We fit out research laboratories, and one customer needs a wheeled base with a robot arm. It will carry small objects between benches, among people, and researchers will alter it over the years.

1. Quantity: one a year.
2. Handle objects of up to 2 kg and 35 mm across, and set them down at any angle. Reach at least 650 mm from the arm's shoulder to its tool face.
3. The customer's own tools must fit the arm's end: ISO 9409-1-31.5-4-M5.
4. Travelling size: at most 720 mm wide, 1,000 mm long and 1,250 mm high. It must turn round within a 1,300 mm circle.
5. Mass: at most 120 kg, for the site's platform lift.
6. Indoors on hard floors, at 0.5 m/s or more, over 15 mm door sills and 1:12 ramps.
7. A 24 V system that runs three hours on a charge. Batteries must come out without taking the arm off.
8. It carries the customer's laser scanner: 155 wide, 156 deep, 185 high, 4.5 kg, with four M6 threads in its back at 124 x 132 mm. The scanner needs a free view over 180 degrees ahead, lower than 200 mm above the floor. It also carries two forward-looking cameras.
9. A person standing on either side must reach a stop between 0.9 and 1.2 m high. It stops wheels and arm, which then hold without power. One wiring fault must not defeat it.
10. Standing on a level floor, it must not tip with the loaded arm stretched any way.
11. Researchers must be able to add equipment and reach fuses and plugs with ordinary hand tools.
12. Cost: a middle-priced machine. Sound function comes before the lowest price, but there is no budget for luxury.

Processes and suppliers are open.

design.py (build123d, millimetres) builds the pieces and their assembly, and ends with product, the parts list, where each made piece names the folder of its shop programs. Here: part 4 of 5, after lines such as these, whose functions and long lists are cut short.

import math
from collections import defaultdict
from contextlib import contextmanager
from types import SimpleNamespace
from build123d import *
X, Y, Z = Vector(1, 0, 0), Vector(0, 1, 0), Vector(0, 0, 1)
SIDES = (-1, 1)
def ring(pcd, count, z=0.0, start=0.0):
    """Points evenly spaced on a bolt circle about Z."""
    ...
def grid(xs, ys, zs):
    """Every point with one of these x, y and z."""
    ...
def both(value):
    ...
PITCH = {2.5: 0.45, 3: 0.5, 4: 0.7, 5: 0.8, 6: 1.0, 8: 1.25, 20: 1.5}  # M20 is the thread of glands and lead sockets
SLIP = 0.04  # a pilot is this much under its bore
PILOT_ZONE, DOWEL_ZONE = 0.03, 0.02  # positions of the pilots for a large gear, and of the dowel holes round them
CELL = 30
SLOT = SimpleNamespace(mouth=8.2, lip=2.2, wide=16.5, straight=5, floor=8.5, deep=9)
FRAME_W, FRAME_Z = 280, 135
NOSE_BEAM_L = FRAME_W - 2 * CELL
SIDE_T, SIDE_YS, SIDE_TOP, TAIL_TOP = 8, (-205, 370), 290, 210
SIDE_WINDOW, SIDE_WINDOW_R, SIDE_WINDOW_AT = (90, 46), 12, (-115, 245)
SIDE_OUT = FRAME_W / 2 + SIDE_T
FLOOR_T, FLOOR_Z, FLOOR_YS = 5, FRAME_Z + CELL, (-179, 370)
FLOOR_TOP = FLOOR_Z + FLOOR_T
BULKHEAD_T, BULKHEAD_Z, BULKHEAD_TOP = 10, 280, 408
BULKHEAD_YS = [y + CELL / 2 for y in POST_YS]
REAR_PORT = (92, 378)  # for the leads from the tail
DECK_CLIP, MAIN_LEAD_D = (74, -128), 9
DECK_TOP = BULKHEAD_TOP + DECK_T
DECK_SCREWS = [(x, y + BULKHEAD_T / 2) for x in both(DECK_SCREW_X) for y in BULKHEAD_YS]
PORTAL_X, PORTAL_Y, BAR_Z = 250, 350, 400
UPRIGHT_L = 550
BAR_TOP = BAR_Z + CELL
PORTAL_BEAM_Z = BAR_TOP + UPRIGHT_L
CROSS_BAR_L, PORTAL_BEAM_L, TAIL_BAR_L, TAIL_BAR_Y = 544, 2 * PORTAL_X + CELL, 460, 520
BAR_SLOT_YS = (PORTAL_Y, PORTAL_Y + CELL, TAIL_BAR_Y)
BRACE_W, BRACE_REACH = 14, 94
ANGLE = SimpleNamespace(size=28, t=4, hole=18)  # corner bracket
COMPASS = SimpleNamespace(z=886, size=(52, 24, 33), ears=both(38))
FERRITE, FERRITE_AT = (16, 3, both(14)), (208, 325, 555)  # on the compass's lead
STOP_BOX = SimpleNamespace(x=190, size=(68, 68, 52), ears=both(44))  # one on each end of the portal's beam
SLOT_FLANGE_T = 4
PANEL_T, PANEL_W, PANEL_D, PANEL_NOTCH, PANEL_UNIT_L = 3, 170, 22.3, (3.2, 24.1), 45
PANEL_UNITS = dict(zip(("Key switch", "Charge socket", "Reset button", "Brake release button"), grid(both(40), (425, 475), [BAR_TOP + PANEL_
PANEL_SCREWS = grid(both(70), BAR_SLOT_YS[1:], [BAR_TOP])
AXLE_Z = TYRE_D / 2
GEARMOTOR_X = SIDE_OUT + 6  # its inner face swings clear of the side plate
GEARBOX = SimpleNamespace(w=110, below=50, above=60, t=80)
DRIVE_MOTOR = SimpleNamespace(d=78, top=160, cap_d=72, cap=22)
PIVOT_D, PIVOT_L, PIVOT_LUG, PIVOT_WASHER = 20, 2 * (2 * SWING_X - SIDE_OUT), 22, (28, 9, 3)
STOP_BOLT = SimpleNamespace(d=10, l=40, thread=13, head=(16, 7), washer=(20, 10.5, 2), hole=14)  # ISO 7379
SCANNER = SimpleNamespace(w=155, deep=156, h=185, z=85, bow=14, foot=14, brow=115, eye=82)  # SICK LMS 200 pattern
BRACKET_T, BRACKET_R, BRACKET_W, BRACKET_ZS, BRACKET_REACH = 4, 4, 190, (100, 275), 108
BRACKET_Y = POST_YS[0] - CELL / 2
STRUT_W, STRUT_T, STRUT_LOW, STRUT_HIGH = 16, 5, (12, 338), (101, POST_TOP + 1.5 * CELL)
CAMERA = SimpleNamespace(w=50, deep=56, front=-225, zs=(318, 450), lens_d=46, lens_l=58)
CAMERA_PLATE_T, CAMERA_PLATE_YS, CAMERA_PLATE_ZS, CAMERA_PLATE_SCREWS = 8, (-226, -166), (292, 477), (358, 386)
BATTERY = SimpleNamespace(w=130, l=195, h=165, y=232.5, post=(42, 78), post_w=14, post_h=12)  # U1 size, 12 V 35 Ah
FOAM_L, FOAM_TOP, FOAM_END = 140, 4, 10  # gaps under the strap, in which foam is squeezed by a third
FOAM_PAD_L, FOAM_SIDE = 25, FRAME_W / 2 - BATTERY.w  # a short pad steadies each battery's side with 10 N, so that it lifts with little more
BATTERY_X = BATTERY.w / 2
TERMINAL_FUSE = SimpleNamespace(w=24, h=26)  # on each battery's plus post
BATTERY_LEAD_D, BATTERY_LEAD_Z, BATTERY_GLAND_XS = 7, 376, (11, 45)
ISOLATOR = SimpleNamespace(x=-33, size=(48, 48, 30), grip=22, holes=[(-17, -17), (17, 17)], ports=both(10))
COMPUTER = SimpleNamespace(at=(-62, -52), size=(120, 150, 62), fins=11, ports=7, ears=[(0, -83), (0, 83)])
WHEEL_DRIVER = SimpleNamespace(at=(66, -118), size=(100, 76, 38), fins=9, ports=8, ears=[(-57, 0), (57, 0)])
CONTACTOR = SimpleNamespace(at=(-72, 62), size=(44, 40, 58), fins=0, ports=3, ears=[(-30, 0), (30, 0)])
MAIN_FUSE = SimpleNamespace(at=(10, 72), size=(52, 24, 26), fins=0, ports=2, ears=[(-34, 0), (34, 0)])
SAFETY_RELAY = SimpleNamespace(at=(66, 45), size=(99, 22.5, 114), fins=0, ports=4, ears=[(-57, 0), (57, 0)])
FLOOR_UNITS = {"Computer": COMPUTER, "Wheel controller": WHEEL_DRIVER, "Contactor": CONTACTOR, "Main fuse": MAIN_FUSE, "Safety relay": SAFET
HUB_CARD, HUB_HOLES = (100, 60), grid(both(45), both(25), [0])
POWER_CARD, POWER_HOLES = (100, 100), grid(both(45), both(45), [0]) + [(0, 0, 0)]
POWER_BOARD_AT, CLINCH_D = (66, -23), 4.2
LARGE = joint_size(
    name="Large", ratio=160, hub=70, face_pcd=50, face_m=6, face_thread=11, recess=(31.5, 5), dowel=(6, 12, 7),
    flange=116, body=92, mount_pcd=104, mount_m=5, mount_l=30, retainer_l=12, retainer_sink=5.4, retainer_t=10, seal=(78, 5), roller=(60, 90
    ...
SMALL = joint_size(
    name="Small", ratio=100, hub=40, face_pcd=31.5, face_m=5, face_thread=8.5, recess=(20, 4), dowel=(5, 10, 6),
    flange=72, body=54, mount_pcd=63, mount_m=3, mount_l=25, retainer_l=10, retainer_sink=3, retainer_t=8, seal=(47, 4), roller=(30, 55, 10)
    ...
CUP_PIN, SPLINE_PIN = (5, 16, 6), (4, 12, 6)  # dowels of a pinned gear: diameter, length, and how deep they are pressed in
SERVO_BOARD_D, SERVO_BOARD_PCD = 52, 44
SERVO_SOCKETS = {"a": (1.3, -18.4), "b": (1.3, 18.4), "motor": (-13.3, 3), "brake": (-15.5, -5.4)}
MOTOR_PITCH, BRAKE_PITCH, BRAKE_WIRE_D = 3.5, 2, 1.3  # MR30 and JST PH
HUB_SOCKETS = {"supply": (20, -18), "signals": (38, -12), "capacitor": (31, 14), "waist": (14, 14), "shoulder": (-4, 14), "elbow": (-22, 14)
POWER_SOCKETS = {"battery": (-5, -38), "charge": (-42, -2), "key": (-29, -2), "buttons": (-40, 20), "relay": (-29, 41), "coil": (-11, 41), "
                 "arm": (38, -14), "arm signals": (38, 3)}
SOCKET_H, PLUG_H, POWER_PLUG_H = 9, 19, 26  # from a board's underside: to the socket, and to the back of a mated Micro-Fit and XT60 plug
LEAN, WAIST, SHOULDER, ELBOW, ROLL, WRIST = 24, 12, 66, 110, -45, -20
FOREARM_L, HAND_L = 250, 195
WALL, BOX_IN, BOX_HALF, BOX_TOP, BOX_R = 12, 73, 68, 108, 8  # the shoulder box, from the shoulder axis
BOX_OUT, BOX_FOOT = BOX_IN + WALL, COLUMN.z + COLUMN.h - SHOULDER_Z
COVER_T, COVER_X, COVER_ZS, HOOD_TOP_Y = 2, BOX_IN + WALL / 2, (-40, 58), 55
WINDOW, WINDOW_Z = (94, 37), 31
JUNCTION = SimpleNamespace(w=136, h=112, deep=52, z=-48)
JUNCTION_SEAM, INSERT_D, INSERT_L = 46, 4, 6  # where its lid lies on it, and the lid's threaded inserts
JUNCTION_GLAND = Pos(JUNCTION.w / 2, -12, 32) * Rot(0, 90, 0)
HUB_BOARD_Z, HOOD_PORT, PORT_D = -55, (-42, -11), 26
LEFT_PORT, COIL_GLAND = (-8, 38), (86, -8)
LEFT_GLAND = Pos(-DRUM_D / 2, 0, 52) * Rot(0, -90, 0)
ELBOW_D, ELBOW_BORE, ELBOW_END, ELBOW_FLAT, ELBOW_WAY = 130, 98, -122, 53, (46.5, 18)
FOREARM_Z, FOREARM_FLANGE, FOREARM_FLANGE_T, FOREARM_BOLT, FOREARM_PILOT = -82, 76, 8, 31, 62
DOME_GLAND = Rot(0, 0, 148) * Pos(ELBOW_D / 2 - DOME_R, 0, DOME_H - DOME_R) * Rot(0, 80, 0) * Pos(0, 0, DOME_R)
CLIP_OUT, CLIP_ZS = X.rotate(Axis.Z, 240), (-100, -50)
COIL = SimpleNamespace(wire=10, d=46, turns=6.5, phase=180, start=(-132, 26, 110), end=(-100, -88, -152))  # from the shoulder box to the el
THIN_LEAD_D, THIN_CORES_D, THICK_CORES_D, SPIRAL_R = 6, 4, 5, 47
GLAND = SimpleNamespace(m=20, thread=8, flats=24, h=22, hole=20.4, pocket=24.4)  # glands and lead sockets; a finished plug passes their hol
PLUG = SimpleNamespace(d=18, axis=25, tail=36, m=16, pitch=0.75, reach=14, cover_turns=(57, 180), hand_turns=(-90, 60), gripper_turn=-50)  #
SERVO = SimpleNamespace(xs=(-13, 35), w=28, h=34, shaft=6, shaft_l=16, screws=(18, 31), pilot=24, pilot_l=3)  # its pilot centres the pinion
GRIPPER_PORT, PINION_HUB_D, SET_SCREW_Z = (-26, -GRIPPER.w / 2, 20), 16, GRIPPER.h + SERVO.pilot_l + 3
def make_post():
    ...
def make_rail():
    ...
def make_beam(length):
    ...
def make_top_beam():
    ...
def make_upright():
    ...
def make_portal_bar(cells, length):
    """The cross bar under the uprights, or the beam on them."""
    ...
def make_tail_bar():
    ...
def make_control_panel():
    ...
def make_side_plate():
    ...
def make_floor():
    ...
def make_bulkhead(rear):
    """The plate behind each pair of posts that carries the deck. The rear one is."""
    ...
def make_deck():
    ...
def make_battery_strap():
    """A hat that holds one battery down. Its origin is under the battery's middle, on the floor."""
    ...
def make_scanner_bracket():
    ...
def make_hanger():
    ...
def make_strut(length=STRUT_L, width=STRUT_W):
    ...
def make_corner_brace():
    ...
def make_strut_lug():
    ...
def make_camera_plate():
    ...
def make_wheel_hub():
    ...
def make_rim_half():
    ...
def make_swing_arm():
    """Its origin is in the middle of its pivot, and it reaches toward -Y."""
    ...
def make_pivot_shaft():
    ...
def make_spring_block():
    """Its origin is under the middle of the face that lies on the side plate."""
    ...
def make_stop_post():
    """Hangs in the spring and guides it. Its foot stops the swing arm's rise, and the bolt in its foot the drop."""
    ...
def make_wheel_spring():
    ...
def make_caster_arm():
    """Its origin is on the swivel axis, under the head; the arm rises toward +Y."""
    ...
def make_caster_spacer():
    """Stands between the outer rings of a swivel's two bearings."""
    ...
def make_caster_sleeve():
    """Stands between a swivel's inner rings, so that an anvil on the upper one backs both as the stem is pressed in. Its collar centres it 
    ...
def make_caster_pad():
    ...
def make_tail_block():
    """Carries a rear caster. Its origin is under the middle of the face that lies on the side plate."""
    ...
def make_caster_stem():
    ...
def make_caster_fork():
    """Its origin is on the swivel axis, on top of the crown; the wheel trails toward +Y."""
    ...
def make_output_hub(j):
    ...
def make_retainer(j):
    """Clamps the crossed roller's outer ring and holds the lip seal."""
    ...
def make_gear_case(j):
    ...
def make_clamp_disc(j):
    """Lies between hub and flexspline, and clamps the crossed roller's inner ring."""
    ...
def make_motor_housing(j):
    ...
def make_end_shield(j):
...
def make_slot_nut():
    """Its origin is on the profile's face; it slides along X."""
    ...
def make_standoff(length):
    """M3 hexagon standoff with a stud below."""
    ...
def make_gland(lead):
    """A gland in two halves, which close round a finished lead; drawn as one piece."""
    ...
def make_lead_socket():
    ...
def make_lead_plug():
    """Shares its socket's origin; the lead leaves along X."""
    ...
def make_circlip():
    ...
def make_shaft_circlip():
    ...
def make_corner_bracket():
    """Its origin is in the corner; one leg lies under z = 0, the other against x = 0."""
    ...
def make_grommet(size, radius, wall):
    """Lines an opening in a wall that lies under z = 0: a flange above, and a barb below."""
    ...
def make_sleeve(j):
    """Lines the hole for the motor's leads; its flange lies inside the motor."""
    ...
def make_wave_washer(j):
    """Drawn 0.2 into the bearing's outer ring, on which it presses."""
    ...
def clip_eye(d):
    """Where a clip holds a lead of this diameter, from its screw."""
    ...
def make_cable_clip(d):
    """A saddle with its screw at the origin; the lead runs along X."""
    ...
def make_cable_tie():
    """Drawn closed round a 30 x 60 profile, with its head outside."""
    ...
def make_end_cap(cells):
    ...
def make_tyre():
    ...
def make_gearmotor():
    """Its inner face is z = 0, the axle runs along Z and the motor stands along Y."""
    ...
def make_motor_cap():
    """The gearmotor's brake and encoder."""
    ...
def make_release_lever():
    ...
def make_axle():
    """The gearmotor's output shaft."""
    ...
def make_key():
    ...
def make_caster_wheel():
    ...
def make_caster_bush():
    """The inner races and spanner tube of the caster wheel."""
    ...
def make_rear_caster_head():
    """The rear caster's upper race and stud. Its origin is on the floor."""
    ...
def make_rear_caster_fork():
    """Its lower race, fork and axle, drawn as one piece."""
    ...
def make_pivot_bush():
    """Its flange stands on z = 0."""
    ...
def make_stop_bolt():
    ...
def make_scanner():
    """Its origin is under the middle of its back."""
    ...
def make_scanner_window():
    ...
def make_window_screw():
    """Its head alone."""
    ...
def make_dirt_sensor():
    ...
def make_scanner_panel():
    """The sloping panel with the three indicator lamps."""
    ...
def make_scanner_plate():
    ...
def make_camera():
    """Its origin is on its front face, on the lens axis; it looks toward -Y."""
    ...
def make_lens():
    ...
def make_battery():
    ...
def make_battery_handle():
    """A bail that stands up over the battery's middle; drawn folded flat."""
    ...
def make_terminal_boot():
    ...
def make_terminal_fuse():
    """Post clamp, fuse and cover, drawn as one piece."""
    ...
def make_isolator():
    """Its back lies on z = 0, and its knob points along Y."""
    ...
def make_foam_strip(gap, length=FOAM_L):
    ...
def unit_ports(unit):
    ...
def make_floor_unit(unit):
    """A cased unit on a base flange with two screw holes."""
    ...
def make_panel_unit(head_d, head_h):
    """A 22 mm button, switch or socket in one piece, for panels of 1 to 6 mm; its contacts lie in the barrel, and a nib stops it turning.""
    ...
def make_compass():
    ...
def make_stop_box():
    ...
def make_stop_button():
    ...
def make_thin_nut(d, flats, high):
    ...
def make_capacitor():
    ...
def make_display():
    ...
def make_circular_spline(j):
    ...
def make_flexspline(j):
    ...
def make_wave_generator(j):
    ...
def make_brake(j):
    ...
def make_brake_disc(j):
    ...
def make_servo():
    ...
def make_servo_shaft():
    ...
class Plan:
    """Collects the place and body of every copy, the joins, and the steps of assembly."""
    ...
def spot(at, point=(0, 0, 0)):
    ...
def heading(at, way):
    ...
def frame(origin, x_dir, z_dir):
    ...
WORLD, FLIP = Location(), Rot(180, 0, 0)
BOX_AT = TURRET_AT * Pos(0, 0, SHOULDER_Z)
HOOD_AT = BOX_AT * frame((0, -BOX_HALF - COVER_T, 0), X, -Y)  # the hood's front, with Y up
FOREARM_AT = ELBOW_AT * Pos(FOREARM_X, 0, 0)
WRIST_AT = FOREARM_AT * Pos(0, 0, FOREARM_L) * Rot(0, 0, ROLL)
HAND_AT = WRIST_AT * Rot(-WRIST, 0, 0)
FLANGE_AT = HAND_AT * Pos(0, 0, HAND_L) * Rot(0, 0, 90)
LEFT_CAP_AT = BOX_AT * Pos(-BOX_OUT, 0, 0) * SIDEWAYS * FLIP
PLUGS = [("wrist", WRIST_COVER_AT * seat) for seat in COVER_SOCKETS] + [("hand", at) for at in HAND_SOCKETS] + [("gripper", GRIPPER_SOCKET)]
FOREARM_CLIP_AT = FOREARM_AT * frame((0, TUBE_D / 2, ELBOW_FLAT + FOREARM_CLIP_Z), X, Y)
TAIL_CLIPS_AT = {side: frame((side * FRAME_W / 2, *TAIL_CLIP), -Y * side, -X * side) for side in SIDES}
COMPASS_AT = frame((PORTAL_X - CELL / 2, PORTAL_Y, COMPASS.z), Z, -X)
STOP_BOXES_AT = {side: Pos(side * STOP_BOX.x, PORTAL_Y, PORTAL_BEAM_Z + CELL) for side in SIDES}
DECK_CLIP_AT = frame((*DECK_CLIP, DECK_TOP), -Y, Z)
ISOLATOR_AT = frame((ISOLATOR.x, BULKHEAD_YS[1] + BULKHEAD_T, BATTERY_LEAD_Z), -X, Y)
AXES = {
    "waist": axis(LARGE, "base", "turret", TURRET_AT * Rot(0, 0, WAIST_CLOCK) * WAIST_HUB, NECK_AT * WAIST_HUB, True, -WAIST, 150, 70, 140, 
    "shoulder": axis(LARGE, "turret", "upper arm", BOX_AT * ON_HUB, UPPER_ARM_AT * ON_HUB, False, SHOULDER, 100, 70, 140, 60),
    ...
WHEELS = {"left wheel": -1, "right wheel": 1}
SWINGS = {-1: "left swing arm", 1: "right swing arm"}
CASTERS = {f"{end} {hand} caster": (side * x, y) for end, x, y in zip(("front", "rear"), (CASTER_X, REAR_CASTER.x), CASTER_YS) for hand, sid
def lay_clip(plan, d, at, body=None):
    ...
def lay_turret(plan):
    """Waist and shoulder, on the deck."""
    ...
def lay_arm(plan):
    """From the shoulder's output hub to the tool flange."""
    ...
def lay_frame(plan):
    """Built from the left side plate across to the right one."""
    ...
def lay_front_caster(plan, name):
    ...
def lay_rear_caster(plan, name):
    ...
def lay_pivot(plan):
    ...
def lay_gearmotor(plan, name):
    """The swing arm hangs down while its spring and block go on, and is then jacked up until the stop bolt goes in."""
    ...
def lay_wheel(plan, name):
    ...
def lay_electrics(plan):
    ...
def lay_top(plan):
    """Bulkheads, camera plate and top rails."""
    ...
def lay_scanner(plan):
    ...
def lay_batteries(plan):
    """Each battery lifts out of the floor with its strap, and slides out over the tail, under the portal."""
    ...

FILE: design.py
def lay_portal(plan):
    """The portal with its stop buttons, the tail bar, and the control panel between them."""
    def along_x(length, y, z):
        return frame((-length / 2, y, z + CELL / 2), -Z, X)

    def cap_ends(cap, bar, at, length):
        for end in (at, at * Pos(0, 0, length) * FLIP):
            plan.put(cap, end, -Z, 20, join=(bar, "press"))

    def bar_with_brackets(piece, at, length, ys):
        bar, seats = plan.put(piece, at), grid(both(SIDE_OUT + ANGLE.hole), ys, [BAR_Z])
        plan.slot_nuts(seats, -Z, X, length)
        plan.slot_nuts([seat for seat in PANEL_SCREWS if seat[1] in ys], Z, X, length)
        plan.step([plan.place("Bar bracket", frame((side * SIDE_OUT, y, BAR_Z), X * side, Z)) for side in SIDES for y in ys], way=-Z, travel=20)
        plan.screws("Button", 6, 12, Pos(0, 0, -ANGLE.t), seats, -Z)
        return bar

    def bolt_on(group, ys):
        plan.step([group], way=Y, travel=220)
        for side in SIDES:
            plan.screws("Button", 6, 12, WORLD, grid([side * (SIDE_OUT + ANGLE.t)], ys, [BAR_Z - ANGLE.hole]), X * side)

    def box_on_slot(pieces, at, box):
        plan.step([plan.place(piece, at * Pos(0, 0, z)) for piece, z in pieces], at, Z, 20)
        plan.screws("Button", 6, 12, at, grid(box.ears, [0], [SLOT_FLANGE_T]), Z)

    ears = lambda at, box: [spot(at, (x, 0, 0)) for x in box.ears]
    back, beam_z = PORTAL_Y + CELL / 2, PORTAL_BEAM_Z + CELL / 2
    braces = [(Vector(side * PORTAL_X, back, beam_z - BRACE_REACH), Vector(side * (PORTAL_X - BRACE_REACH), back, beam_z)) for side in SIDES]
    cross_at, beam_at, tail_at = along_x(CROSS_BAR_L, back, BAR_Z), along_x(PORTAL_BEAM_L, PORTAL_Y, PORTAL_BEAM_Z), along_x(TAIL_BAR_L, TAIL_BAR_Y, BAR_Z)
    for at in TAIL_CLIPS_AT.values():
        lay_clip(plan, MAIN_LEAD_D, at)
    with plan.group("portal") as portal:
        bar = bar_with_brackets("Cross bar", cross_at, CROSS_BAR_L, BAR_SLOT_YS[:2])
        for side, name in zip(SIDES, ("left upright", "right upright")):
            with plan.group(name) as upright:  # the heads of its screws slide into the slots of bar and beam
                foot = Pos(side * PORTAL_X, PORTAL_Y, BAR_TOP)
                plan.put("Upright", foot)
                for z, out in ((0, -Z), (UPRIGHT_L, Z)):
                    plan.screws("Button", 8, 20, foot, [Z * z + out * SLOT.lip], out)
            plan.step([upright], way=X * side)
        cap_ends("End cap", bar, cross_at, CROSS_BAR_L)
        plan.slot_nuts([low for low, _ in braces], Y, Z, 150)
        plan.slot_nuts(ears(COMPASS_AT, COMPASS), -X, Z, 150)
        beam = plan.put("Portal beam", beam_at, -Z, PORTAL_BEAM_L + 20)
        plan.slot_nuts([high for _, high in braces], Y, X, PORTAL_BEAM_L)
        plan.slot_nuts([ear for at in STOP_BOXES_AT.values() for ear in ears(at, STOP_BOX)], Z, X, PORTAL_BEAM_L)
        cap_ends("Square end cap", beam, beam_at, PORTAL_BEAM_L)
        for low, high in braces:
            plan.put("Corner brace", frame((low + high) / 2, high - low, Y), Z, 20)
            plan.screws("Button", 6, 12, Pos(0, STRUT_T, 0), [low, high], Y)
        box_on_slot([("Compass", 0)], COMPASS_AT, COMPASS)
        for at in STOP_BOXES_AT.values():
            box_on_slot([("Stop box", 0), ("Stop button", STOP_BOX.size[2])], at, STOP_BOX)
    bolt_on(portal, BAR_SLOT_YS[:2])
    with plan.group("tail bar") as tail:
        cap_ends("Square end cap", bar_with_brackets("Tail bar", tail_at, TAIL_BAR_L, [TAIL_BAR_Y]), tail_at, TAIL_BAR_L)
    bolt_on(tail, [TAIL_BAR_Y])
    with plan.group("control panel") as panel:
        plan.put("Control panel", WORLD)
        for name, point in PANEL_UNITS.items():
            plan.put(name, Pos(point), Z, PANEL_UNIT_L + 5)
            plan.put("Panel nut", Pos(point) * Pos(0, 0, -PANEL_T) * FLIP, Z, PANEL_UNIT_L + 5)
    plan.step([panel], travel=PANEL_UNIT_L + 5)
    plan.screws("Button", 6, 10, Pos(0, 0, PANEL_T), PANEL_SCREWS, Z)
    plan.put("Ferrite", Pos(FERRITE_AT), X, 20)


def lay_out():
    plan = Plan()
    lay_frame(plan)
    lay_pivot(plan)
    for name in WHEELS:
        lay_gearmotor(plan, name)
    for name in CASTERS:
        (lay_front_caster if "front" in name else lay_rear_caster)(plan, name)
    lay_electrics(plan)
    lay_batteries(plan)
    lay_top(plan)
    for name in WHEELS:
        lay_wheel(plan, name)
    lay_scanner(plan)
    with plan.group("turret") as turret:
        lay_turret(plan)
    plan.step([turret], way=Z, travel=120)
    plan.screws("Cap", 6, 16, Pos(0, 0, DECK_TOP - 6), DECK_SCREWS, Z, "base")
    lay_arm(plan)
    lay_portal(plan)
    return plan


# ================================================================ cables
def on(body, at, *points):
    """Corners of a cable's way that move with a body."""
    return [(body, (at * Pos(point)).position) for point in points]


def route(corners):
    """Points and headings from the first corner to the last, with each corner between them taken in the widest arc that fits."""
    legs = [b - a for (_, a), (_, b) in zip(corners, corners[1:])]
    turns = [0, *(math.tan(math.radians(a.get_angle(b)) / 2) for a, b in zip(legs, legs[1:])), 0]
    radii = [leg.length / max(a + b, 0.001) for leg, a, b in zip(legs, turns, turns[1:])]
    through = [(*corners[0], legs[0])]
    for (body, corner), before, after, turn, radius in zip(corners[1:], legs, legs[1:], turns[1:], map(min, radii, radii[1:])):
        through += [(body, corner + leg.normalized() * way * turn * radius, leg) for way, leg in ((-1, before), (1, after))]
    return through + [(*corners[-1], legs[-1])]


def spiral(bodies, at, radius, start, turn, zs):
    """Points and headings of a coiled stretch about Z. Of the three bodies, the outer ones each carry a turn."""
    steps, way = round(abs(turn) / 90), Vector(0, math.radians(turn) * radius, zs[1] - zs[0])
    places = [at * Pos(0, 0, zs[0] + way.Z * k / steps) * Rot(0, 0, start + turn * k / steps) for k in range(steps + 1)]
    return [(bodies[(k >= 4) + (k > steps - 4)], (place * Pos(radius, 0, 0)).position, Vector(heading(place, way))) for k, place in enumerate(places)]


def lead(d, through, finish="black rubber"):
    kept = [through[0]] + [b for a, b in zip(through, through[1:-1]) if min((b[1] - a[1]).length, (b[1] - through[-1][1]).length) > 1] + [through[-1]]
    return {"d": d, "finish": finish, "through": [[body, [round(v, 2) for v in point], [round(v, 3) for v in way.normalized()]] for body, point, way in kept]}


def cable(d, corners, finish="black rubber"):
    return lead(d, route(corners), finish)


def base(*points):
    return on("base", WORLD, *points)


def rising(point, top, straight=0):
    """The corners of a lead that leaves a terminal upward, straight for the length of its plug."""
    x, y, z = point
    return base(point, *[(x, y, z + straight)] * bool(straight), (x, y, top))


def from_board(socket, top, along=0):
    x, y = POWER_SOCKETS[socket]
    return rising((POWER_BOARD_AT[0] + x + along, POWER_BOARD_AT[1] + y, FLOOR_TOP + 8 + SOCKET_H), top, POWER_PLUG_H - SOCKET_H)


def to_port(name, port, top):
    unit = FLOOR_UNITS[name]
    return rising(spot(Pos(*unit.at, FLOOR_TOP), unit_ports(unit)[port]), top)[::-1]


def base_wiring():
    """Most of it is."""
    computer, driver, contactor, fuse, relay = ((lambda port, top, name=name: to_port(name, port, top)) for name in FLOOR_UNITS)
    post = lambda side, end, high: (side * (BATTERY_X + BATTERY.post[0]), BATTERY.y + end * BATTERY.post[1], FLOOR_Z + BATTERY.h + high)
    plus, minus = lambda side: rising(post(side, side, TERMINAL_FUSE.h), 384), lambda side: rising(post(side, -side, BATTERY.post_h), BATTERY_LEAD_Z, 8)
    isolator = [on("base", ISOLATOR_AT, (0, y, ISOLATOR.size[2] + 24), (0, y, ISOLATOR.size[2])) for y in ISOLATOR.ports]
    glands = [base(*grid([x], (159, BULKHEAD_YS[1] + BULKHEAD_T + GLAND.h, BULKHEAD_YS[1]), [BATTERY_LEAD_Z])) for x in BATTERY_GLAND_XS]
    red, cream = "#a8261c rubber", "#d8d0b0 rubber"
    cables = [
        cable(BATTERY_LEAD_D, minus(-1) + base((-70, 360, 376), (70, 360, 380)) + plus(1)[::-1]),
        cable(BATTERY_LEAD_D, plus(-1) + isolator[1], red),
        cable(BATTERY_LEAD_D, isolator[0][::-1] + glands[0] + base((BATTERY_GLAND_XS[0], MAIN_FUSE.at[1], BATTERY_LEAD_Z)) + fuse(1, 260), red),
        cable(BATTERY_LEAD_D, minus(1) + glands[1] + base((BATTERY_GLAND_XS[1], 10, BATTERY_LEAD_Z)) + driver(3, 360)),
        cable(7, fuse(0, 262)[::-1] + contactor(2, 262), red),
        cable(7, contactor(0, 312)[::-1] + base((-30, -50, 312)) + driver(2, 312), red),
        cable(4.5, from_board("battery", 276, -10) + base((-10, -30, 276)) + contactor(2, 276), red),
        cable(4.5, from_board("battery", 244, 5) + driver(3, 244)),
        cable(4.5, from_board("battery", 286, 15) + base((50, -46, 286), (-10, -40, 286)) + contactor(0, 286), red),
        cable(4, from_board("coil", 250) + base((20, 27, 250), (-40, 40, 266)) + contactor(1, 266)),
        cable(4, from_board("relay", 310) + relay(1, 310)),
        cable(3, relay(2, 304)[::-1] + driver(5, 304)),
        cable(4, from_board("computer", 258, -3) + base((62, 5, 258)) + computer(6, 258)),
        cable(3, from_board("computer", 268, 3) + base((62, 2, 268)) + computer(5, 268)),
        cable(3, computer(4, 258)[::-1] + base((30, -104, 258)) + driver(4, 250)),
    ]
    for side, motor_port, brake_port in ((-1, 0, 1), (1, 7, 6)):
        x, swing = side * (GEARMOTOR_X + GEARBOX.t / 2), lambda *points: on(SWINGS[side], WORLD, *points)
        plug, cap = (x, -52, AXLE_Z + 97), (x, 0, AXLE_Z + DRIVE_MOTOR.top + DRIVE_MOTOR.cap + 14)
        cables.append(cable(7, swing(plug, (x + side * 14, -96, 280)) + base((x + side * 32, -104, 228), (side * 150, -102, 236)) + driver(motor_port, 246)))  # its loop gives with the swing arm
        cables.append(cable(5, swing(cap, (x, 0, 405)) + base((x + side * 6, -95, 400), (x + side * 6, -126, 256), (side * 120, -126, 256)) + driver(brake_port, 268)))
    x = FRAME_W / 2 + CAMERA_PLATE_T + CAMERA.w / 2
    for port, (z, y, low) in enumerate(zip(CAMERA.zs, (-140, -112), (236, 240))):
        way = [(x, CAMERA.front + CAMERA.deep + 10, z), (x, y, z), (x, y - 4, low + 40), (x, y - 4, low), (20, y - 4, low), (-60, -110, 270)]
        cables.append(cable(5, base(*way) + computer(port, 280)))
    socket = Vector(SCANNER.w / 2 + 8, BRACKET_Y - BRACKET_T - 30, SCANNER.z + SCANNER.h - 30)
    for start, shift in ((computer(3, 298)[::-1], -3.5), (from_board("scanner", 320), 3.5)):  # the scanner's data and supply come down over the nose
        way = [(96 + shift, -50, 340), (96 + shift, -66, 458), (76 + shift, -170, 452), (68 + shift, -232, 436), (26 + shift, -232 - shift, 281), (116, -232 - shift, 281)]
        cables.append(cable(6, start + base(*way, socket + (30, -shift, 0), socket - Y * shift), cream))
    gland = on("turret", HOOD_AT * Pos(0, JUNCTION.z, 0) * JUNCTION_GLAND, (0, 0, 62), (0, 0, GLAND.h), (0, 0, -GLAND.thread))
    clip = (DECK_CLIP_AT * Pos(clip_eye(MAIN_LEAD_D))).position
    to_clip = from_board("arm", 310) + base((clip.X, clip.Y - 36, 340), clip - Y * 36, clip - Y * 6, clip + Y * 6, clip + Y * 24)
    reserve = base((60, -50, clip.Z), (50, 20, clip.Z), (50, 20, 495), (92, -115, 530))  # lets the lead wind round the column
    cables.append(cable(MAIN_LEAD_D, to_clip + reserve + on("turret", BOX_AT, (128, -60, -140)) + gland))
    return cables + [cable(3, from_board("arm signals", 218) + from_board("arm", 238)[-1:] + from_board("arm", 254)[-1:])]


def portal_wiring():
    cables = []

    def forward(side, place):
        """Through a tail clip and the bulkhead, at one of three places in the bundle."""
        (dx, dz, _), eye = ring(5, 3, 0, 90)[place], (TAIL_CLIPS_AT[side] * Pos(clip_eye(MAIN_LEAD_D))).position
        x, port_x, z = eye.X + side * dx, side * (REAR_PORT[0] + 2 * dx), eye.Z + dz
        return base((x, eye.Y + 45, z), (x, 124 - 2 * dx, z), (port_x, 124 - 2 * dx, z), (port_x, 75, z))

    for side, port in zip(SIDES, (0, 3)):  # each stop lead lies in its upright's rear slot
        x, slot, gland = side * PORTAL_X, PORTAL_Y + CELL / 2 - 5, (0, STOP_BOX.size[1] / 2 + 14, STOP_BOX.size[2] / 2)
        down = base((x, slot + 40, 900), (x, slot, 850), (x, slot, 480), (x - side * 10, 415, 440), (side * 120, 420, 412))
        cables.append(cable(4, on("base", STOP_BOXES_AT[side], gland, Vector(gland) + Y * 25) + down + forward(side, 0) + to_port("Safety relay", port, 345)))
    for (x, y, z), (socket, along), place in zip(PANEL_UNITS.values(), (("key", 0), ("charge", 0), ("buttons", -3), ("buttons", 3)), (1, 2, 1, 2)):
        cables.append(cable(4, base((x, y, z - PANEL_UNIT_L), (x, y, 372)) + forward(1 if x > 0 else -1, place) + from_board(socket, 345 + 6 * place, along)[::-1]))
    stub, (x, y, z) = (COMPASS_AT * Pos(-COMPASS.size[0] / 2 - 6, 0, COMPASS.size[2] - 10)).position, FERRITE_AT
    hanging = base(stub, stub - Z * 60, (x, y, z + 90), (x, y, z + 20), (x, y, z - 20), (x, y, z - 90), (170, 200, 420), (REAR_PORT[0], 135, REAR_PORT[1] + 7), (REAR_PORT[0], 70, REAR_PORT[1] + 7))
    return cables + [cable(3, hanging + to_port("Computer", 2, 370))]


def servo_socket(name, socket, lead_in):
    """The last corners of a lead that ends on a joint's board; it bends only behind its plug."""
    a = AXES[name]
    return on(a.case, a.board_at * Pos(*SERVO_SOCKETS[socket]), (0, 0, PLUG_H + lead_in), (0, 0, PLUG_H), (0, 0, SOCKET_H))


def turret_wiring():
    """Inside the shoulder and the elbow."""
    box, drum, dome = (lambda *points: on("turret", BOX_AT, *points)), AXES["elbow"].case_at, AXES["elbow"].case_at * Pos(0, 0, ELBOW_END) * FLIP
    hub_at, thick, thin = HOOD_AT * Pos(0, HUB_BOARD_Z, 8 - COVER_T), THICK_CORES_D, THIN_CORES_D
    on_hub = lambda socket, plug, top, along=0: on("turret", hub_at * Pos(*HUB_SOCKETS[socket]), (along, 0, SOCKET_H), (along, 0, plug), (along, 0, top))

    def from_hub(socket, place, top, *via):
        """From a socket of the hub board into the shoulder box, through its own place in the hood's port."""
        dx, dz, _ = ring(15, 6)[place]
        port = (HOOD_PORT[0] + dx, HOOD_PORT[1] + dz - HUB_BOARD_Z)
        return on_hub(socket, PLUG_H, top) + on("turret", hub_at, *[(*point, top) for point in via], (*port, top), (*port, -10), (*port, -26))

    port_y, port_z, coil_y, coil_z = -LEFT_PORT[1], LEFT_PORT[0], -COIL_GLAND[1], COIL_GLAND[0]
    main = on("turret", HOOD_AT * Pos(0, JUNCTION.z, 0) * JUNCTION_GLAND, (0, 0, -GLAND.thread), (0, 0, -GLAND.thread - 5))
    cables = [cable(3.5, on_hub("supply", POWER_PLUG_H, 44, x) + main[::-1]) for x in both(3.6)] + [cable(3, on_hub("signals", PLUG_H, 31) + main[::-1])]
    cables += [
        cable(thick, from_hub("waist", 5, 40) + servo_socket("waist", "a", 16)),
        cable(thick, from_hub("shoulder", 0, 35) + box((-65, -50, -8)) + servo_socket("shoulder", "a", 18)),
        cable(thick, from_hub("elbow", 1, 39) + box((-52, -40, 60), (-52, coil_y, coil_z), (GLAND.thread - BOX_OUT, coil_y, coil_z))),
        cable(3, from_hub("display", 2, 30) + box((-36, -42, WINDOW_Z + 13), (0, -38, WINDOW_Z + 13), (0, 15 - BOX_HALF, WINDOW_Z + 13))),
        cable(thin, from_hub("wrist", 4, 33) + box((-100, port_y, port_z - 6)) + on("turret", LEFT_CAP_AT * LEFT_GLAND, (0, -14, -33), (0, 0, -26), (0, 0, -GLAND.thread))),
        cable(thick, on("forearm", dome * DOME_GLAND, (0, 0, -GLAND.thread), (0, 0, -22)) + on("forearm", dome, (-26, 24, 56.5)) + servo_socket("elbow", "b", 15.5)),
        cable(thin, servo_socket("elbow", "a", 13)[::-1] + on("forearm", dome, (40, -ELBOW_WAY[1], 54), (ELBOW_WAY[0], -ELBOW_WAY[1], 20)) + on("forearm", drum, (*ELBOW_WAY, FOREARM_Z - 16))
              + on("forearm", FOREARM_AT, (0, -6, 56)) + servo_socket("forearm roll", "a", 13)[1:]),
    ]
    return cables + [cable(2.5, from_hub("capacitor", 3, 30) + box((-100, port_y + y / 4, port_z + 5), (-162, port_y + y / 4, 0), (-162, y, 0), (-BOX_OUT - 63, y, 0))) for y in both(10)]

def arm_wiring():
    """The coiled cable along the upper arm, and the thin lead, which runs through it and on to the gripper."""
    drum, dome = AXES["elbow"].case_at, AXES["elbow"].case_at * Pos(0, 0, ELBOW_END) * FLIP
    start, end = (BOX_AT * Pos(COIL.start)).position, (drum * Pos(COIL.end)).position
    coil_at, length = frame(start, (end - start).cross(Vector(heading(BOX_AT, Z))), end - start), (end - start).length
    gland = lambda body, at, out=GLAND.h + 3: on(body, at, (0, 0, -GLAND.thread), (0, 0, out))
    turns = spiral(("turret", "upper arm", "forearm"), coil_at, COIL.d / 2, COIL.phase, 360 * COIL.turns, (0, length))
    cables = [lead(COIL.wire, route(gland("turret", BOX_AT * frame((-BOX_OUT, -COIL_GLAND[1], COIL_GLAND[0]), Z, -X))) + turns + route(gland("forearm", dome * DOME_GLAND)[::-1]))]

    # It is coiled round forearm and hand, and so stays close to them through their whole turn; each length ends in a plug.
    cover_in, cover_on, hand_in, hand_on, gripper = (on(body, at, (PLUG.tail, 0, PLUG.axis), (PLUG.tail + 8, 0, PLUG.axis)) for body, at in PLUGS)
    clip = (frame(CLIP_OUT * ELBOW_D / 2, -Z, CLIP_OUT) * Pos(clip_eye(THIN_LEAD_D))).position
    hanging = gland("turret", LEFT_CAP_AT * LEFT_GLAND, 44) + on("turret", BOX_AT, (-160, -10, -165), (-214, -10, -165), (-208, -10, -10), (-174, -16, 76), (-128, -18, 92))
    through_coil = on("turret", coil_at, (0, 0, 10)) + on("upper arm", coil_at, (0, 0, length / 2)) + on("forearm", coil_at, (0, 0, length - 12))
    over_elbow = on("forearm", drum, *[clip + Z * z for z in (CLIP_ZS[0] - 40, CLIP_ZS[1] + 6, CLIP_ZS[1] + 32)], (60, -76, -18)) + on("forearm", FOREARM_CLIP_AT * Pos(clip_eye(THIN_LEAD_D)), (45, 0, 0), (-8, 0, 0))
    round_forearm = spiral(("forearm", "forearm", "wrist"), FOREARM_AT, SPIRAL_R, 170, 3 * 360 + ROLL + 250, (88, FOREARM_L - 62))
    round_hand = spiral(("hand", "hand", "gripper"), HAND_AT, SPIRAL_R, 35, 35 - 3 * 360, (104, HAND_L - 28))
    pitch_loop = on("wrist", WRIST_AT, (-85, -65, 56), (-120, -105, -25)) + on("hand", HAND_AT, (-100, -150, 155), (-63, -85, 59.5))
    cables += [
        lead(THIN_LEAD_D, route(hanging + through_coil + over_elbow) + round_forearm + route(cover_in[::-1])),
        cable(THIN_LEAD_D, cover_on + pitch_loop + hand_in[::-1]),
        lead(THIN_LEAD_D, route(hand_on) + round_hand + route(gripper[::-1])),
    ]
    inside = [on(body, at, (0, 0, -GLAND.thread), (0, 0, -GLAND.thread - 3)) for body, at in PLUGS]
    cables += [cable(THIN_CORES_D, tail + servo_socket("wrist pitch", socket, 18)) for tail, socket in zip(inside[:2], "ba")]
    cables += [cable(THIN_CORES_D, tail + servo_socket("flange roll", socket, depth)) for tail, socket, depth in zip(inside[2:4], "ab", (13, 19))]
    return cables + [cable(THIN_CORES_D, inside[4][:1] + on("gripper", FLANGE_AT, (GRIPPER_PORT[0], -4, GRIPPER_PORT[2]), (SERVO.xs[0], -4, GRIPPER_PORT[2])))]


def joint_wiring():
    """Three motor wires and two brake wires in each joint, through the board's notch to their sockets."""
    cables, (motor_x, motor_y), (brake_x, brake_y) = [], SERVO_SOCKETS["motor"], SERVO_SOCKETS["brake"]
    for a in AXES.values():
        j, over = a.j, PLUG_H + 3.3 * a.j.wire
        wire = lambda d, *points: cables.append(cable(d, on(a.case, a.board_at, *points)))
        winding, shield, bow = j.board_z - j.stator_z + j.stator[2], j.board_z - j.brake_z, motor_x - 6.2 * j.wire
        for (dx, dy, _), pin in zip(ring(1.25 * j.wire, 3, 0, 60), (1, 0, -1)):
            bundle = [(dx - j.lead_r, dy, winding), (dx - j.lead_r, dy, shield + 5), (dx - LARGE.lead_r, dy, -4), (dx - LARGE.lead_r, dy, 4)]
            wire(j.wire, *bundle, *grid([bow], [1 + 1.1 * pin * j.wire], (14, over)), *grid([motor_x], [motor_y + pin * MOTOR_PITCH], (over, PLUG_H, SOCKET_H)))
        for side, x, y, top in ((-1, -24.2, -3.1, 13), (1, -25.6, -4.6, 15)):
            wire(BRAKE_WIRE_D, (-j.brake_flat, y, shield + 6), (x, y, shield + 7), *grid([x], [-3.1], (-2, top)), *grid([brake_x + side * BRAKE_PITCH / 2], [brake_y], (top, SOCKET_H - 2)))
    return cables


# ================================================================ parts list
AL, SHEET, PROFILE = "aluminium 6061-T6", "aluminium 5052-H32", "aluminium 6063-T6"
TEAL, PALE = "#1d7486 paint", "#d9d5c8 paint"
STANDARDS = {"Cap": "ISO4762", "Button": "ISO7380", "Set": "ISO4026", "Tapping": "TAPPING"}


def made(folder, material=AL, finish="aluminium"):
    return {"folder": folder, "material": material, "finish": finish}


def unit(name, grams, finish="steel", material="steel", threads=()):
    return {"bought": name, "grams": grams, "finish": finish, "material": material, **({"threads": list(threads)} if threads else {})}


def threads(points, into, d, length, male=False, pitch=None):
    return [{"male": male, "d": d, "pitch": pitch or PITCH[d], "from": list(Vector(p)), "to": list(Vector(p) + into * length)} for p in points]


def pinned_seat(pilot, pilot_z, dowels, dowel_z):
    """Close positions for a pilot and the dowel holes round it, each named at a level that it crosses."""
    return {"general": "ISO 2768-mK", "features": [{"at": [pilot / 2, 0, pilot_z], "position": PILOT_ZONE}, *[{"at": [x, y, dowel_z], "position": DOWEL_ZONE} for x, y, _ in dowels]]}


def gear_tolerances(j):
    in_case, in_hub, in_disc = j.spline_z + SPLINE_PIN[2] / 2, j.clamp_z + CUP_PIN[2] / 2, j.clamp_z - j.clamp_t / 2
    return {f"{j.name} gear case": pinned_seat(j.pilot[0], in_case, j.spline_pins, in_case),
            f"{j.name} output hub": pinned_seat(j.boss[2] - SLIP, in_disc, j.cup_pins, in_hub),
            f"{j.name} clamp disc": pinned_seat(j.boss[2], in_disc, j.cup_pins, in_disc)}


def joint_pieces(j, gear, motor, brake, grams):
    """The made and bought pieces of one size of joint."""
    folder, roller = j.name.lower(), "sealed crossed roller bearing {} x {} x {}".format(*j.roller)
    entries = {
        "output hub": made(f"{folder}_output_hub", "aluminium 7075-T6"),
        "retainer": made(f"{folder}_retainer"),
        "gear case": made(f"{folder}_gear_case"),
        "clamp disc": made(f"{folder}_clamp_disc", "stainless steel 303", "steel"),
        "motor housing": made(f"{folder}_motor_housing"),
        "end shield": made(f"{folder}_end_shield"),
        "rotor shaft": made(f"{folder}_rotor_shaft", "stainless steel 303", "steel"),
        "circular spline": unit(gear, grams[0]),
        "flexspline": unit(gear, grams[1]),
        "wave generator": unit(gear, grams[2]),
        "crossed roller inner ring": unit(roller, grams[3]),
        "crossed roller outer ring": unit(roller, grams[4]),
        "motor stator": unit(motor, grams[5], "copper"),
        "motor rotor": unit(motor, grams[6]),
        "brake": unit(brake, grams[7], "blackened steel", threads=threads(ring(SERVO_BOARD_PCD, 3, j.standoff_z), Z, 3, 6) if j.board_on_brake else ()),
        "brake disc": unit(brake, grams[8]),
        "lip seal": unit(f"lip seal G {j.hub} x {j.seal[0]} x {j.seal[1]}", grams[9], "black rubber", "rubber NBR"),
        "wave washer": {**unit(f"wave washer for bearing {j.ball_name}, free height 2", grams[10], material="spring steel"), "flexible": True},
        "lock washer": unit(f"serrated contact lock washer NF E 25-511 M{j.wave_m}", grams[11], material="spring steel"),  # drawn pressed flat
        "lead sleeve": unit(f"flanged cable grommet {j.sleeve[0]} x {j.rear_z - j.brake_z}", 0.2, "black rubber", "silicone"),
    }
    return {f"{j.name} {piece}": entry for piece, entry in entries.items()}


GEARMOTOR = "geared DC motor for wheelchairs, 24 V 200 W, 32:1, with spring brake, freewheel lever and encoder"
LASER = "laser scanner 24 V 20 W, 180 degrees, RS-422"
GRIP_SERVO = "self-locking geared servo actuator 24 V 10 W, 1.2 N m, RS-485"
SWIVEL_CASTER = "swivel castor 100 x 42 on two ball races, M12 stud, 100 kg"
U1_BATTERY = "sealed lead battery 12 V 35 Ah, U1, with folding handle"
STOP_STATION = "emergency stop switch in its enclosure, latching, 2 NC, 24 V 6 A"
CASTER_WHEEL = "castor wheel 100 x 42, grey rubber on ball bearings"


if __name__ == "__main__":
    plan = lay_out()
    copies = lambda name, shape: [at * shape for at in plan.places[name]]
    assembly = Compound(children=[
        *copies("Side plate", make_side_plate()),  # Side plate
        *copies("Post", make_post()),  # Post
        *copies("Top rail", make_rail()),  # Top rail
        *copies("Floor beam", make_beam(FRAME_W)),  # Floor beam
        *copies("Nose beam", make_beam(NOSE_BEAM_L)),  # Nose beam
        *copies("Top beam", make_top_beam()),  # Top beam
        *copies("Cross bar", make_portal_bar(2, CROSS_BAR_L)),  # Cross bar
        *copies("Upright", make_upright()),  # Upright
        *copies("Portal beam", make_portal_bar(1, PORTAL_BEAM_L)),  # Portal beam
        *copies("Corner brace", make_corner_brace()),  # Corner brace
        *copies("Tail bar", make_tail_bar()),  # Tail bar
        *copies("Control panel", make_control_panel()),  # Control panel
        *copies("Floor", make_floor()),  # Floor
        *copies("Front bulkhead", make_bulkhead(rear=False)),  # Front bulkhead
        *copies("Front cover", make_front_cover()),  # Front cover
        *copies("Rating plate", make_rating_plate()),  # Rating plate
        *copies("Rear bulkhead", make_bulkhead(rear=True)),  # Rear bulkhead
        *copies("Deck", make_deck()),  # Deck
        *copies("Battery strap", make_battery_strap()),  # Battery strap
        *copies("Scanner bracket", make_scanner_bracket()),  # Scanner bracket
        *copies("Hanger", make_hanger()),  # Hanger
        *copies("Left strut", make_strut()),  # Left strut
        *copies("Right strut", make_strut()),  # Right strut
        *copies("Strut lug", make_strut_lug()),  # Strut lug
        *copies("Camera plate", make_camera_plate()),  # Camera plate
        *copies("Wheel hub", make_wheel_hub()),  # Wheel hub
        *copies("Rim half", make_rim_half()),  # Rim half
        *copies("Swing arm", make_swing_arm()),  # Swing arm
        *copies("Pivot shaft", make_pivot_shaft()),  # Pivot shaft
        *copies("Spring block", make_spring_block()),  # Spring block
        *copies("Stop post", make_stop_post()),  # Stop post
        *copies("Wheel spring", make_wheel_spring()),  # Wheel spring
        *copies("Caster arm", make_caster_arm()),  # Caster arm
        *copies("Caster spacer", make_caster_spacer()),  # Caster spacer
        *copies("Caster sleeve", make_caster_sleeve()),  # Caster sleeve
        *copies("Caster pad", make_caster_pad()),  # Caster pad
        *copies("Caster stem", make_caster_stem()),  # Caster stem
        *copies("Tail block", make_tail_block()),  # Tail block
        *copies("Caster fork", make_caster_fork()),  # Caster fork
        *copies("Pedestal", make_pedestal()),  # Pedestal
        *copies("Neck", make_neck()),  # Neck
        *copies("Waist plate", make_waist_plate()),  # Waist plate
        *copies("Column", make_column()),  # Column
        *copies("Name plate", make_name_plate()),  # Name plate
        *copies("Shoulder floor", make_shoulder_floor()),  # Shoulder floor
        *copies("Cross rib", make_cross_rib()),  # Cross rib
        *copies("Right cheek", make_right_cheek()),  # Right cheek
        *copies("Left cheek", make_left_cheek()),  # Left cheek
        *copies("Left cap", make_left_cap()),  # Left cap
        *copies("Hood", make_hood()),  # Hood
        *copies("Back cover", make_back_cover()),  # Back cover
        *copies("Display pane", make_pane()),  # Display pane
        *copies("Junction box", make_junction_box()),  # Junction box
        *copies("Junction lid", make_junction_lid()),  # Junction lid
        *copies("Upper arm", make_upper_arm()),  # Upper arm
        *copies("Arm lid", make_arm_lid()),  # Arm lid
        *copies("Shoulder cap", make_shoulder_cap()),  # Shoulder cap
        *copies("Elbow drum", make_elbow_drum()),  # Elbow drum
        *copies("Elbow dome", make_elbow_dome()),  # Elbow dome
        *copies("Forearm", make_forearm()),  # Forearm
        *copies("Wrist cheek", make_wrist_cheek()),  # Wrist cheek
        *copies("Wrist cover", make_wrist_cover()),  # Wrist cover
        *copies("Wrist lid", make_wrist_lid()),  # Wrist lid
        *copies("Hand cheek", make_hand_cheek()),  # Hand cheek
        *copies("Hand base", make_hand_base()),  # Hand base
        *copies("Hand tube", make_hand_tube()),  # Hand tube
        *copies("Gripper body", make_gripper_body()),  # Gripper body
        *copies("Rack guide", make_rack_guide()),  # Rack guide
        *copies("Guide cover", make_guide_cover()),  # Guide cover
        *copies("Rack", make_rack()),  # Rack
        *copies("Pinion", make_pinion()),  # Pinion
        *copies("Finger", make_finger()),  # Finger
        *copies("Finger pad", make_finger_pad()),  # Finger pad
        *copies("Servo board", make_servo_board()),  # Servo board
        *copies("Power board", make_card(POWER_CARD, POWER_HOLES)),  # Power board
        *copies("Hub board", make_card(HUB_CARD, HUB_HOLES)),  # Hub board
        *copies("Large output hub", make_output_hub(LARGE)),  # Large output hub
        *copies("Large retainer", make_retainer(LARGE)),  # Large retainer
        *copies("Large gear case", make_gear_case(LARGE)),  # Large gear case
        *copies("Large clamp disc", make_clamp_disc(LARGE)),  # Large clamp disc
        *copies("Large motor housing", make_motor_housing(LARGE)),  # Large motor housing
        *copies("Large end shield", make_end_shield(LARGE)),  # Large end shield
        *copies("Large bearing plate", make_bearing_plate()),  # Large bearing plate
        *copies("Large rotor shaft", make_rotor_shaft(LARGE)),  # Large rotor shaft
        *copies("Large circular spline", make_circular_spline(LARGE)),  # Large circular spline
        *copies("Large flexspline", make_flexspline(LARGE)),  # Large flexspline
        *copies("Large wave generator", make_wave_generator(LARGE)),  # Large wave generator
        *copies("Large brake", make_brake(LARGE)),  # Large brake
        *copies("Large brake disc", make_brake_disc(LARGE)),  # Large brake disc
        *copies("Large crossed roller inner ring", make_ring(LARGE.race - 0.06, LARGE.roller[0], (LARGE.clamp_z, LARGE.roller_z))),  # Large crossed roller inner ring
        *copies("Large crossed roller outer ring", make_ring(LARGE.roller[1], LARGE.race, (LARGE.clamp_z, LARGE.roller_z))),  # Large crossed roller outer ring
        *copies("Large motor stator", make_ring(*LARGE.stator[:2], (LARGE.stator_z - LARGE.stator[2], LARGE.stator_z))),  # Large motor stator
        *copies("Large motor rotor", make_ring(LARGE.stator[1] - 1, LARGE.rotor_bore, (LARGE.rotor_z - LARGE.rotor_l, LARGE.rotor_z))),  # Large motor rotor
        *copies("Large lip seal", make_ring(LARGE.seal[0] + 0.2, LARGE.hub - SLIP, (LARGE.nose_z - LARGE.seal[1], LARGE.nose_z))),  # Large lip seal
        *copies("Large lock washer", make_ring(LARGE.lock_washer[0], LARGE.wave_m + 0.1, (0, LARGE.lock_washer[1]))),  # Large lock washer
        *copies("Large wave washer", make_wave_washer(LARGE)),  # Large wave washer
        *copies("Large lead sleeve", make_sleeve(LARGE)),  # Large lead sleeve
        *copies("Bearing 6001 inner ring", make_ring(LARGE.ball_ring, LARGE.ball[0], (0, LARGE.ball[2]))),  # Bearing 6001 inner ring
        *copies("Bearing 6001 outer ring", make_ring(LARGE.ball[1], LARGE.ball_ring + 0.06, (0, LARGE.ball[2]))),  # Bearing 6001 outer ring
        *copies("Small output hub", make_output_hub(SMALL)),  # Small output hub
        *copies("Small retainer", make_retainer(SMALL)),  # Small retainer
        *copies("Small gear case", make_gear_case(SMALL)),  # Small gear case
        *copies("Small clamp disc", make_clamp_disc(SMALL)),  # Small clamp disc
        *copies("Small motor housing", make_motor_housing(SMALL)),  # Small motor housing
        *copies("Small end shield", make_end_shield(SMALL)),  # Small end shield
        *copies("Small rotor shaft", make_rotor_shaft(SMALL)),  # Small rotor shaft
        *copies("Small circular spline", make_circular_spline(SMALL)),  # Small circular spline
        *copies("Small flexspline", make_flexspline(SMALL)),  # Small flexspline
        *copies("Small wave generator", make_wave_generator(SMALL)),  # Small wave generator
        *copies("Small brake", make_brake(SMALL)),  # Small brake
        *copies("Small brake disc", make_brake_disc(SMALL)),  # Small brake disc
        *copies("Small crossed roller inner ring", make_ring(SMALL.race - 0.06, SMALL.roller[0], (SMALL.clamp_z, SMALL.roller_z))),  # Small crossed roller inner ring
        *copies("Small crossed roller outer ring", make_ring(SMALL.roller[1], SMALL.race, (SMALL.clamp_z, SMALL.roller_z))),  # Small crossed roller outer ring
        *copies("Small motor stator", make_ring(*SMALL.stator[:2], (SMALL.stator_z - SMALL.stator[2], SMALL.stator_z))),  # Small motor stator
        *copies("Small motor rotor", make_ring(SMALL.stator[1] - 1, SMALL.rotor_bore, (SMALL.rotor_z - SMALL.rotor_l, SMALL.rotor_z))),  # Small motor rotor
        *copies("Small lip seal", make_ring(SMALL.seal[0] + 0.2, SMALL.hub - SLIP, (SMALL.nose_z - SMALL.seal[1], SMALL.nose_z))),  # Small lip seal
        *copies("Small lock washer", make_ring(SMALL.lock_washer[0], SMALL.wave_m + 0.1, (0, SMALL.lock_washer[1]))),  # Small lock washer
        *copies("Small wave washer", make_wave_washer(SMALL)),  # Small wave washer
        *copies("Small lead sleeve", make_sleeve(SMALL)),  # Small lead sleeve
        *copies("Bearing 688 inner ring", make_ring(SMALL.ball_ring, SMALL.ball[0], (0, SMALL.ball[2]))),  # Bearing 688 inner ring
        *copies("Bearing 688 outer ring", make_ring(SMALL.ball[1], SMALL.ball_ring + 0.06, (0, SMALL.ball[2]))),  # Bearing 688 outer ring
        *copies("Tyre", make_tyre()),  # Tyre
        *copies("Gearmotor", make_gearmotor()),  # Gearmotor
        *copies("Gearmotor shaft", make_axle()),  # Gearmotor shaft
        *copies("Gearmotor brake and encoder", make_motor_cap()),  # Gearmotor brake and encoder
        *copies("Freewheel lever", make_release_lever()),  # Freewheel lever
        *copies("Key", make_key()),  # Key
        *copies("Caster wheel", make_caster_wheel()),  # Caster wheel
        *copies("Caster wheel bush", make_caster_bush()),  # Caster wheel bush
        *copies("Rear caster head", make_rear_caster_head()),  # Rear caster head
        *copies("Rear caster fork", make_rear_caster_fork()),  # Rear caster fork
        *copies("Rear caster wheel", make_caster_wheel()),  # Rear caster wheel
        *copies("Pivot bush", make_pivot_bush()),  # Pivot bush
        *copies("Stop bolt", make_stop_bolt()),  # Stop bolt
        *copies("Scanner", make_scanner()),  # Scanner
        *copies("Scanner window", make_scanner_window()),  # Scanner window
        *copies("Scanner window bolt", make_window_screw()),  # Scanner window bolt
        *copies("Scanner dirt sensor", make_dirt_sensor()),  # Scanner dirt sensor
        *copies("Scanner lamp panel", make_scanner_panel()),  # Scanner lamp panel
        *copies("Scanner type plate", make_scanner_plate()),  # Scanner type plate
        *copies("Camera", make_camera()),  # Camera
        *copies("Lens", make_lens()),  # Lens
        *copies("Compass", make_compass()),  # Compass
        *copies("Ferrite", make_ring(*FERRITE)),  # Ferrite
        *copies("Battery", make_battery()),  # Battery
        *copies("Battery handle", make_battery_handle()),  # Battery handle
        *copies("Terminal boot", make_terminal_boot()),  # Terminal boot
        *copies("Terminal fuse", make_terminal_fuse()),  # Terminal fuse
        *copies("Battery isolator", make_isolator()),  # Battery isolator
        *copies("Thick foam strip", make_foam_strip(FOAM_END)),  # Thick foam strip
        *copies("Foam strip", make_foam_strip(FOAM_TOP)),  # Foam strip
        *copies("Foam pad", make_foam_strip(FOAM_SIDE, FOAM_PAD_L)),  # Foam pad
        *copies("Computer", make_floor_unit(COMPUTER)),  # Computer
        *copies("Wheel controller", make_floor_unit(WHEEL_DRIVER)),  # Wheel controller
        *copies("Contactor", make_floor_unit(CONTACTOR)),  # Contactor
        *copies("Main fuse", make_floor_unit(MAIN_FUSE)),  # Main fuse
        *copies("Safety relay", make_floor_unit(SAFETY_RELAY)),  # Safety relay
        *copies("Stop box", make_stop_box()),  # Stop box
        *copies("Stop button", make_stop_button()),  # Stop button
        *copies("Reset button", make_panel_unit(22, 10)),  # Reset button
        *copies("Brake release button", make_panel_unit(26, 18)),  # Brake release button
        *copies("Key switch", make_panel_unit(24, 16)),  # Key switch
        *copies("Charge socket", make_panel_unit(22, 14)),  # Charge socket
        *copies("Cable gland 6", make_gland(THIN_LEAD_D)),  # Cable gland 6
        *copies("Cable gland 7", make_gland(BATTERY_LEAD_D)),  # Cable gland 7
        *copies("Cable gland 9", make_gland(MAIN_LEAD_D)),  # Cable gland 9
        *copies("Cable gland 10", make_gland(COIL.wire)),  # Cable gland 10
        *copies("Gland nut M20", make_thin_nut(GLAND.m, GLAND.flats, 4)),  # Gland nut M20
        *copies("Lead socket", make_lead_socket()),  # Lead socket
        *copies("Lead plug", make_lead_plug()),  # Lead plug
        *copies("Panel nut", make_thin_nut(22, 27, 5)),  # Panel nut
        *copies("Bus capacitor", make_capacitor()),  # Bus capacitor
        *copies("Status display", make_display()),  # Status display
        *copies("Gripper servo", make_servo()),  # Gripper servo
        *copies("Gripper servo shaft", make_servo_shaft()),  # Gripper servo shaft
        *copies("Slot nut", make_slot_nut()),  # Slot nut
        *copies("Bar bracket", make_corner_bracket()),  # Bar bracket
        *copies("End cap", make_end_cap(2)),  # End cap
        *copies("Square end cap", make_end_cap(1)),  # Square end cap
        *copies("Bulkhead grommet", make_grommet((PORT_D, PORT_D), PORT_D / 2 - 0.01, BULKHEAD_T)),  # Bulkhead grommet
        *copies("Hood grommet", make_grommet((PORT_D, PORT_D), PORT_D / 2 - 0.01, COVER_T)),  # Hood grommet
        *copies("Window grommet", make_grommet(SIDE_WINDOW, SIDE_WINDOW_R, SIDE_T)),  # Window grommet
        *copies("Cable clip 6", make_cable_clip(THIN_LEAD_D)),  # Cable clip 6
        *copies("Cable clip 9", make_cable_clip(MAIN_LEAD_D)),  # Cable clip 9
        *copies("Cable tie", make_cable_tie()),  # Cable tie
        *copies("Standoff M3x8", make_standoff(8)),  # Standoff M3x8
        *copies("Standoff M3x18", make_standoff(18)),  # Standoff M3x18
        *copies("Clinch standoff", make_ring(CLINCH_D, 3, (0, 8))),  # Clinch standoff
        *copies("Threaded insert", make_ring(INSERT_D, 3, (-INSERT_L, 0))),  # Threaded insert
        *copies("Encoder magnet", make_pin(*LARGE.magnet)),  # Encoder magnet
        *copies("Small encoder magnet", make_pin(*SMALL.magnet)),  # Small encoder magnet
        *copies("Dowel 6x12", make_pin(6, 12)),  # Dowel 6x12
        *copies("Diamond pin", make_diamond_pin()),  # Diamond pin
        *copies("Dowel 5x10", make_pin(5, 10)),  # Dowel 5x10
        *copies("Dowel 5x16", make_pin(*CUP_PIN[:2])),  # Dowel 5x16
        *copies("Dowel 4x12", make_pin(*SPLINE_PIN[:2])),  # Dowel 4x12
        *copies("Circlip", make_circlip()),  # Circlip
        *copies("Shaft circlip", make_shaft_circlip()),  # Shaft circlip
        *copies("Lock nut M6", make_lock_nut(6)),  # Lock nut M6
        *copies("Lock nut M8", make_lock_nut(8)),  # Lock nut M8
        *copies("Lock nut M12", make_lock_nut(12)),  # Lock nut M12
        *copies("Washer M8", make_ring(16, 8.4, (0, 1.6))),  # Washer M8
        *copies("Wide washer M8", make_ring(*PIVOT_WASHER[:2], (0, PIVOT_WASHER[2]))),  # Wide washer M8
        *copies("Washer M10", make_ring(*STOP_BOLT.washer[:2], (0, STOP_BOLT.washer[2]))),  # Washer M10
        *copies("Washer M12", make_ring(24, 13, (0, 2.5))),  # Washer M12
        *copies("Button screw M3x6", make_button_screw(3, 6)),  # Button screw M3x6
        *copies("Button screw M4x8", make_button_screw(4, 8)),  # Button screw M4x8
        *copies("Button screw M4x10", make_button_screw(4, 10)),  # Button screw M4x10
        *copies("Button screw M5x8", make_button_screw(5, 8)),  # Button screw M5x8
        *copies("Button screw M5x10", make_button_screw(5, 10)),  # Button screw M5x10
        *copies("Button screw M6x10", make_button_screw(6, 10)),  # Button screw M6x10
        *copies("Button screw M6x12", make_button_screw(6, 12)),  # Button screw M6x12
        *copies("Button screw M6x14", make_button_screw(6, 14)),  # Button screw M6x14
        *copies("Button screw M6x16", make_button_screw(6, 16)),  # Button screw M6x16
        *copies("Button screw M6x18", make_button_screw(6, 18)),  # Button screw M6x18
        *copies("Button screw M6x25", make_button_screw(6, 25)),  # Button screw M6x25
        *copies("Button screw M6x40", make_button_screw(6, 40)),  # Button screw M6x40
        *copies("Button screw M6x50", make_button_screw(6, 50)),  # Button screw M6x50
        *copies("Button screw M8x12", make_button_screw(8, 12)),  # Button screw M8x12
        *copies("Button screw M8x16", make_button_screw(8, 16)),  # Button screw M8x16
        *copies("Button screw M8x20", make_button_screw(8, 20)),  # Button screw M8x20
        *copies("Button screw M8x25", make_button_screw(8, 25)),  # Button screw M8x25
        *copies("Button screw M8x40", make_button_screw(8, 40)),  # Button screw M8x40
        *copies("Button screw M8x70", make_button_screw(8, 70)),  # Button screw M8x70
        *copies("Cap screw M2.5x16", make_cap_screw(2.5, 16)),  # Cap screw M2.5x16
        *copies("Cap screw M3x6", make_cap_screw(3, 6)),  # Cap screw M3x6
        *copies("Cap screw M3x8", make_cap_screw(3, 8)),  # Cap screw M3x8
        *copies("Cap screw M3x10", make_cap_screw(3, 10)),  # Cap screw M3x10
        *copies("Cap screw M3x12", make_cap_screw(3, 12)),  # Cap screw M3x12
        *copies("Cap screw M3x16", make_cap_screw(3, 16)),  # Cap screw M3x16
        *copies("Cap screw M3x25", make_cap_screw(3, 25)),  # Cap screw M3x25
        *copies("Cap screw M3x50", make_cap_screw(3, 50)),  # Cap screw M3x50
        *copies("Cap screw M4x10", make_cap_screw(4, 10)),  # Cap screw M4x10
        *copies("Cap screw M4x12", make_cap_screw(4, 12)),  # Cap screw M4x12
        *copies("Cap screw M4x16", make_cap_screw(4, 16)),  # Cap screw M4x16
        *copies("Cap screw M4x30", make_cap_screw(4, 30)),  # Cap screw M4x30
        *copies("Cap screw M4x75", make_cap_screw(4, 75)),  # Cap screw M4x75
        *copies("Cap screw M5x12", make_cap_screw(5, 12)),  # Cap screw M5x12
        *copies("Cap screw M5x16", make_cap_screw(5, 16)),  # Cap screw M5x16
        *copies("Cap screw M5x25", make_cap_screw(5, 25)),  # Cap screw M5x25
        *copies("Cap screw M5x30", make_cap_screw(5, 30)),  # Cap screw M5x30
        *copies("Cap screw M5x35", make_cap_screw(5, 35)),  # Cap screw M5x35
        *copies("Cap screw M6x12", make_cap_screw(6, 12)),  # Cap screw M6x12
        *copies("Cap screw M6x16", make_cap_screw(6, 16)),  # Cap screw M6x16
        *copies("Cap screw M6x20", make_cap_screw(6, 20)),  # Cap screw M6x20
        *copies("Cap screw M6x25", make_cap_screw(6, 25)),  # Cap screw M6x25
        *copies("Cap screw M6x80", make_cap_screw(6, 80)),  # Cap screw M6x80
        *copies("Cap screw M8x25", make_cap_screw(8, 25)),  # Cap screw M8x25
        *copies("Cap screw M8x30", make_cap_screw(8, 30)),  # Cap screw M8x30
        *copies("Cap screw M8x55", make_cap_screw(8, 55)),  # Cap screw M8x55
        *copies("Set screw M3x5", make_set_screw(3, 5)),  # Set screw M3x5
        *copies("Set screw M4x10", make_set_screw(4, 10)),  # Set screw M4x10

        *copies("Tapping screw ST2.9x9.5", make_tapping_screw(2.9, 9.5)),  # Tapping screw ST2.9x9.5
        *copies("Tapping screw ST3.5x25", make_tapping_screw(3.5, 25)),  # Tapping screw ST3.5x25
    ])

    panel_thread, gland_thread = threads([(0, 0, -2)], -Z, 22, 12, male=True, pitch=1), threads([(0, 0, 0)], -Z, GLAND.m, GLAND.thread, male=True)
    pieces = {
        "Side plate": made("side_plate"),
        "Post": made("post", PROFILE),
        "Top rail": made("top_rail", PROFILE),
        "Floor beam": made("floor_beam", PROFILE),
        "Nose beam": made("nose_beam", PROFILE),
        "Top beam": made("top_beam", PROFILE),
        "Cross bar": made("cross_bar", PROFILE),
        "Upright": made("upright", PROFILE),
        "Portal beam": made("portal_beam", PROFILE),
        "Corner brace": made("corner_brace", AL, "#33301f paint"),
        "Tail bar": made("tail_bar", PROFILE),
        "Control panel": made("control_panel", SHEET),
        "Floor": made("floor"),
        "Front bulkhead": made("front_bulkhead"),
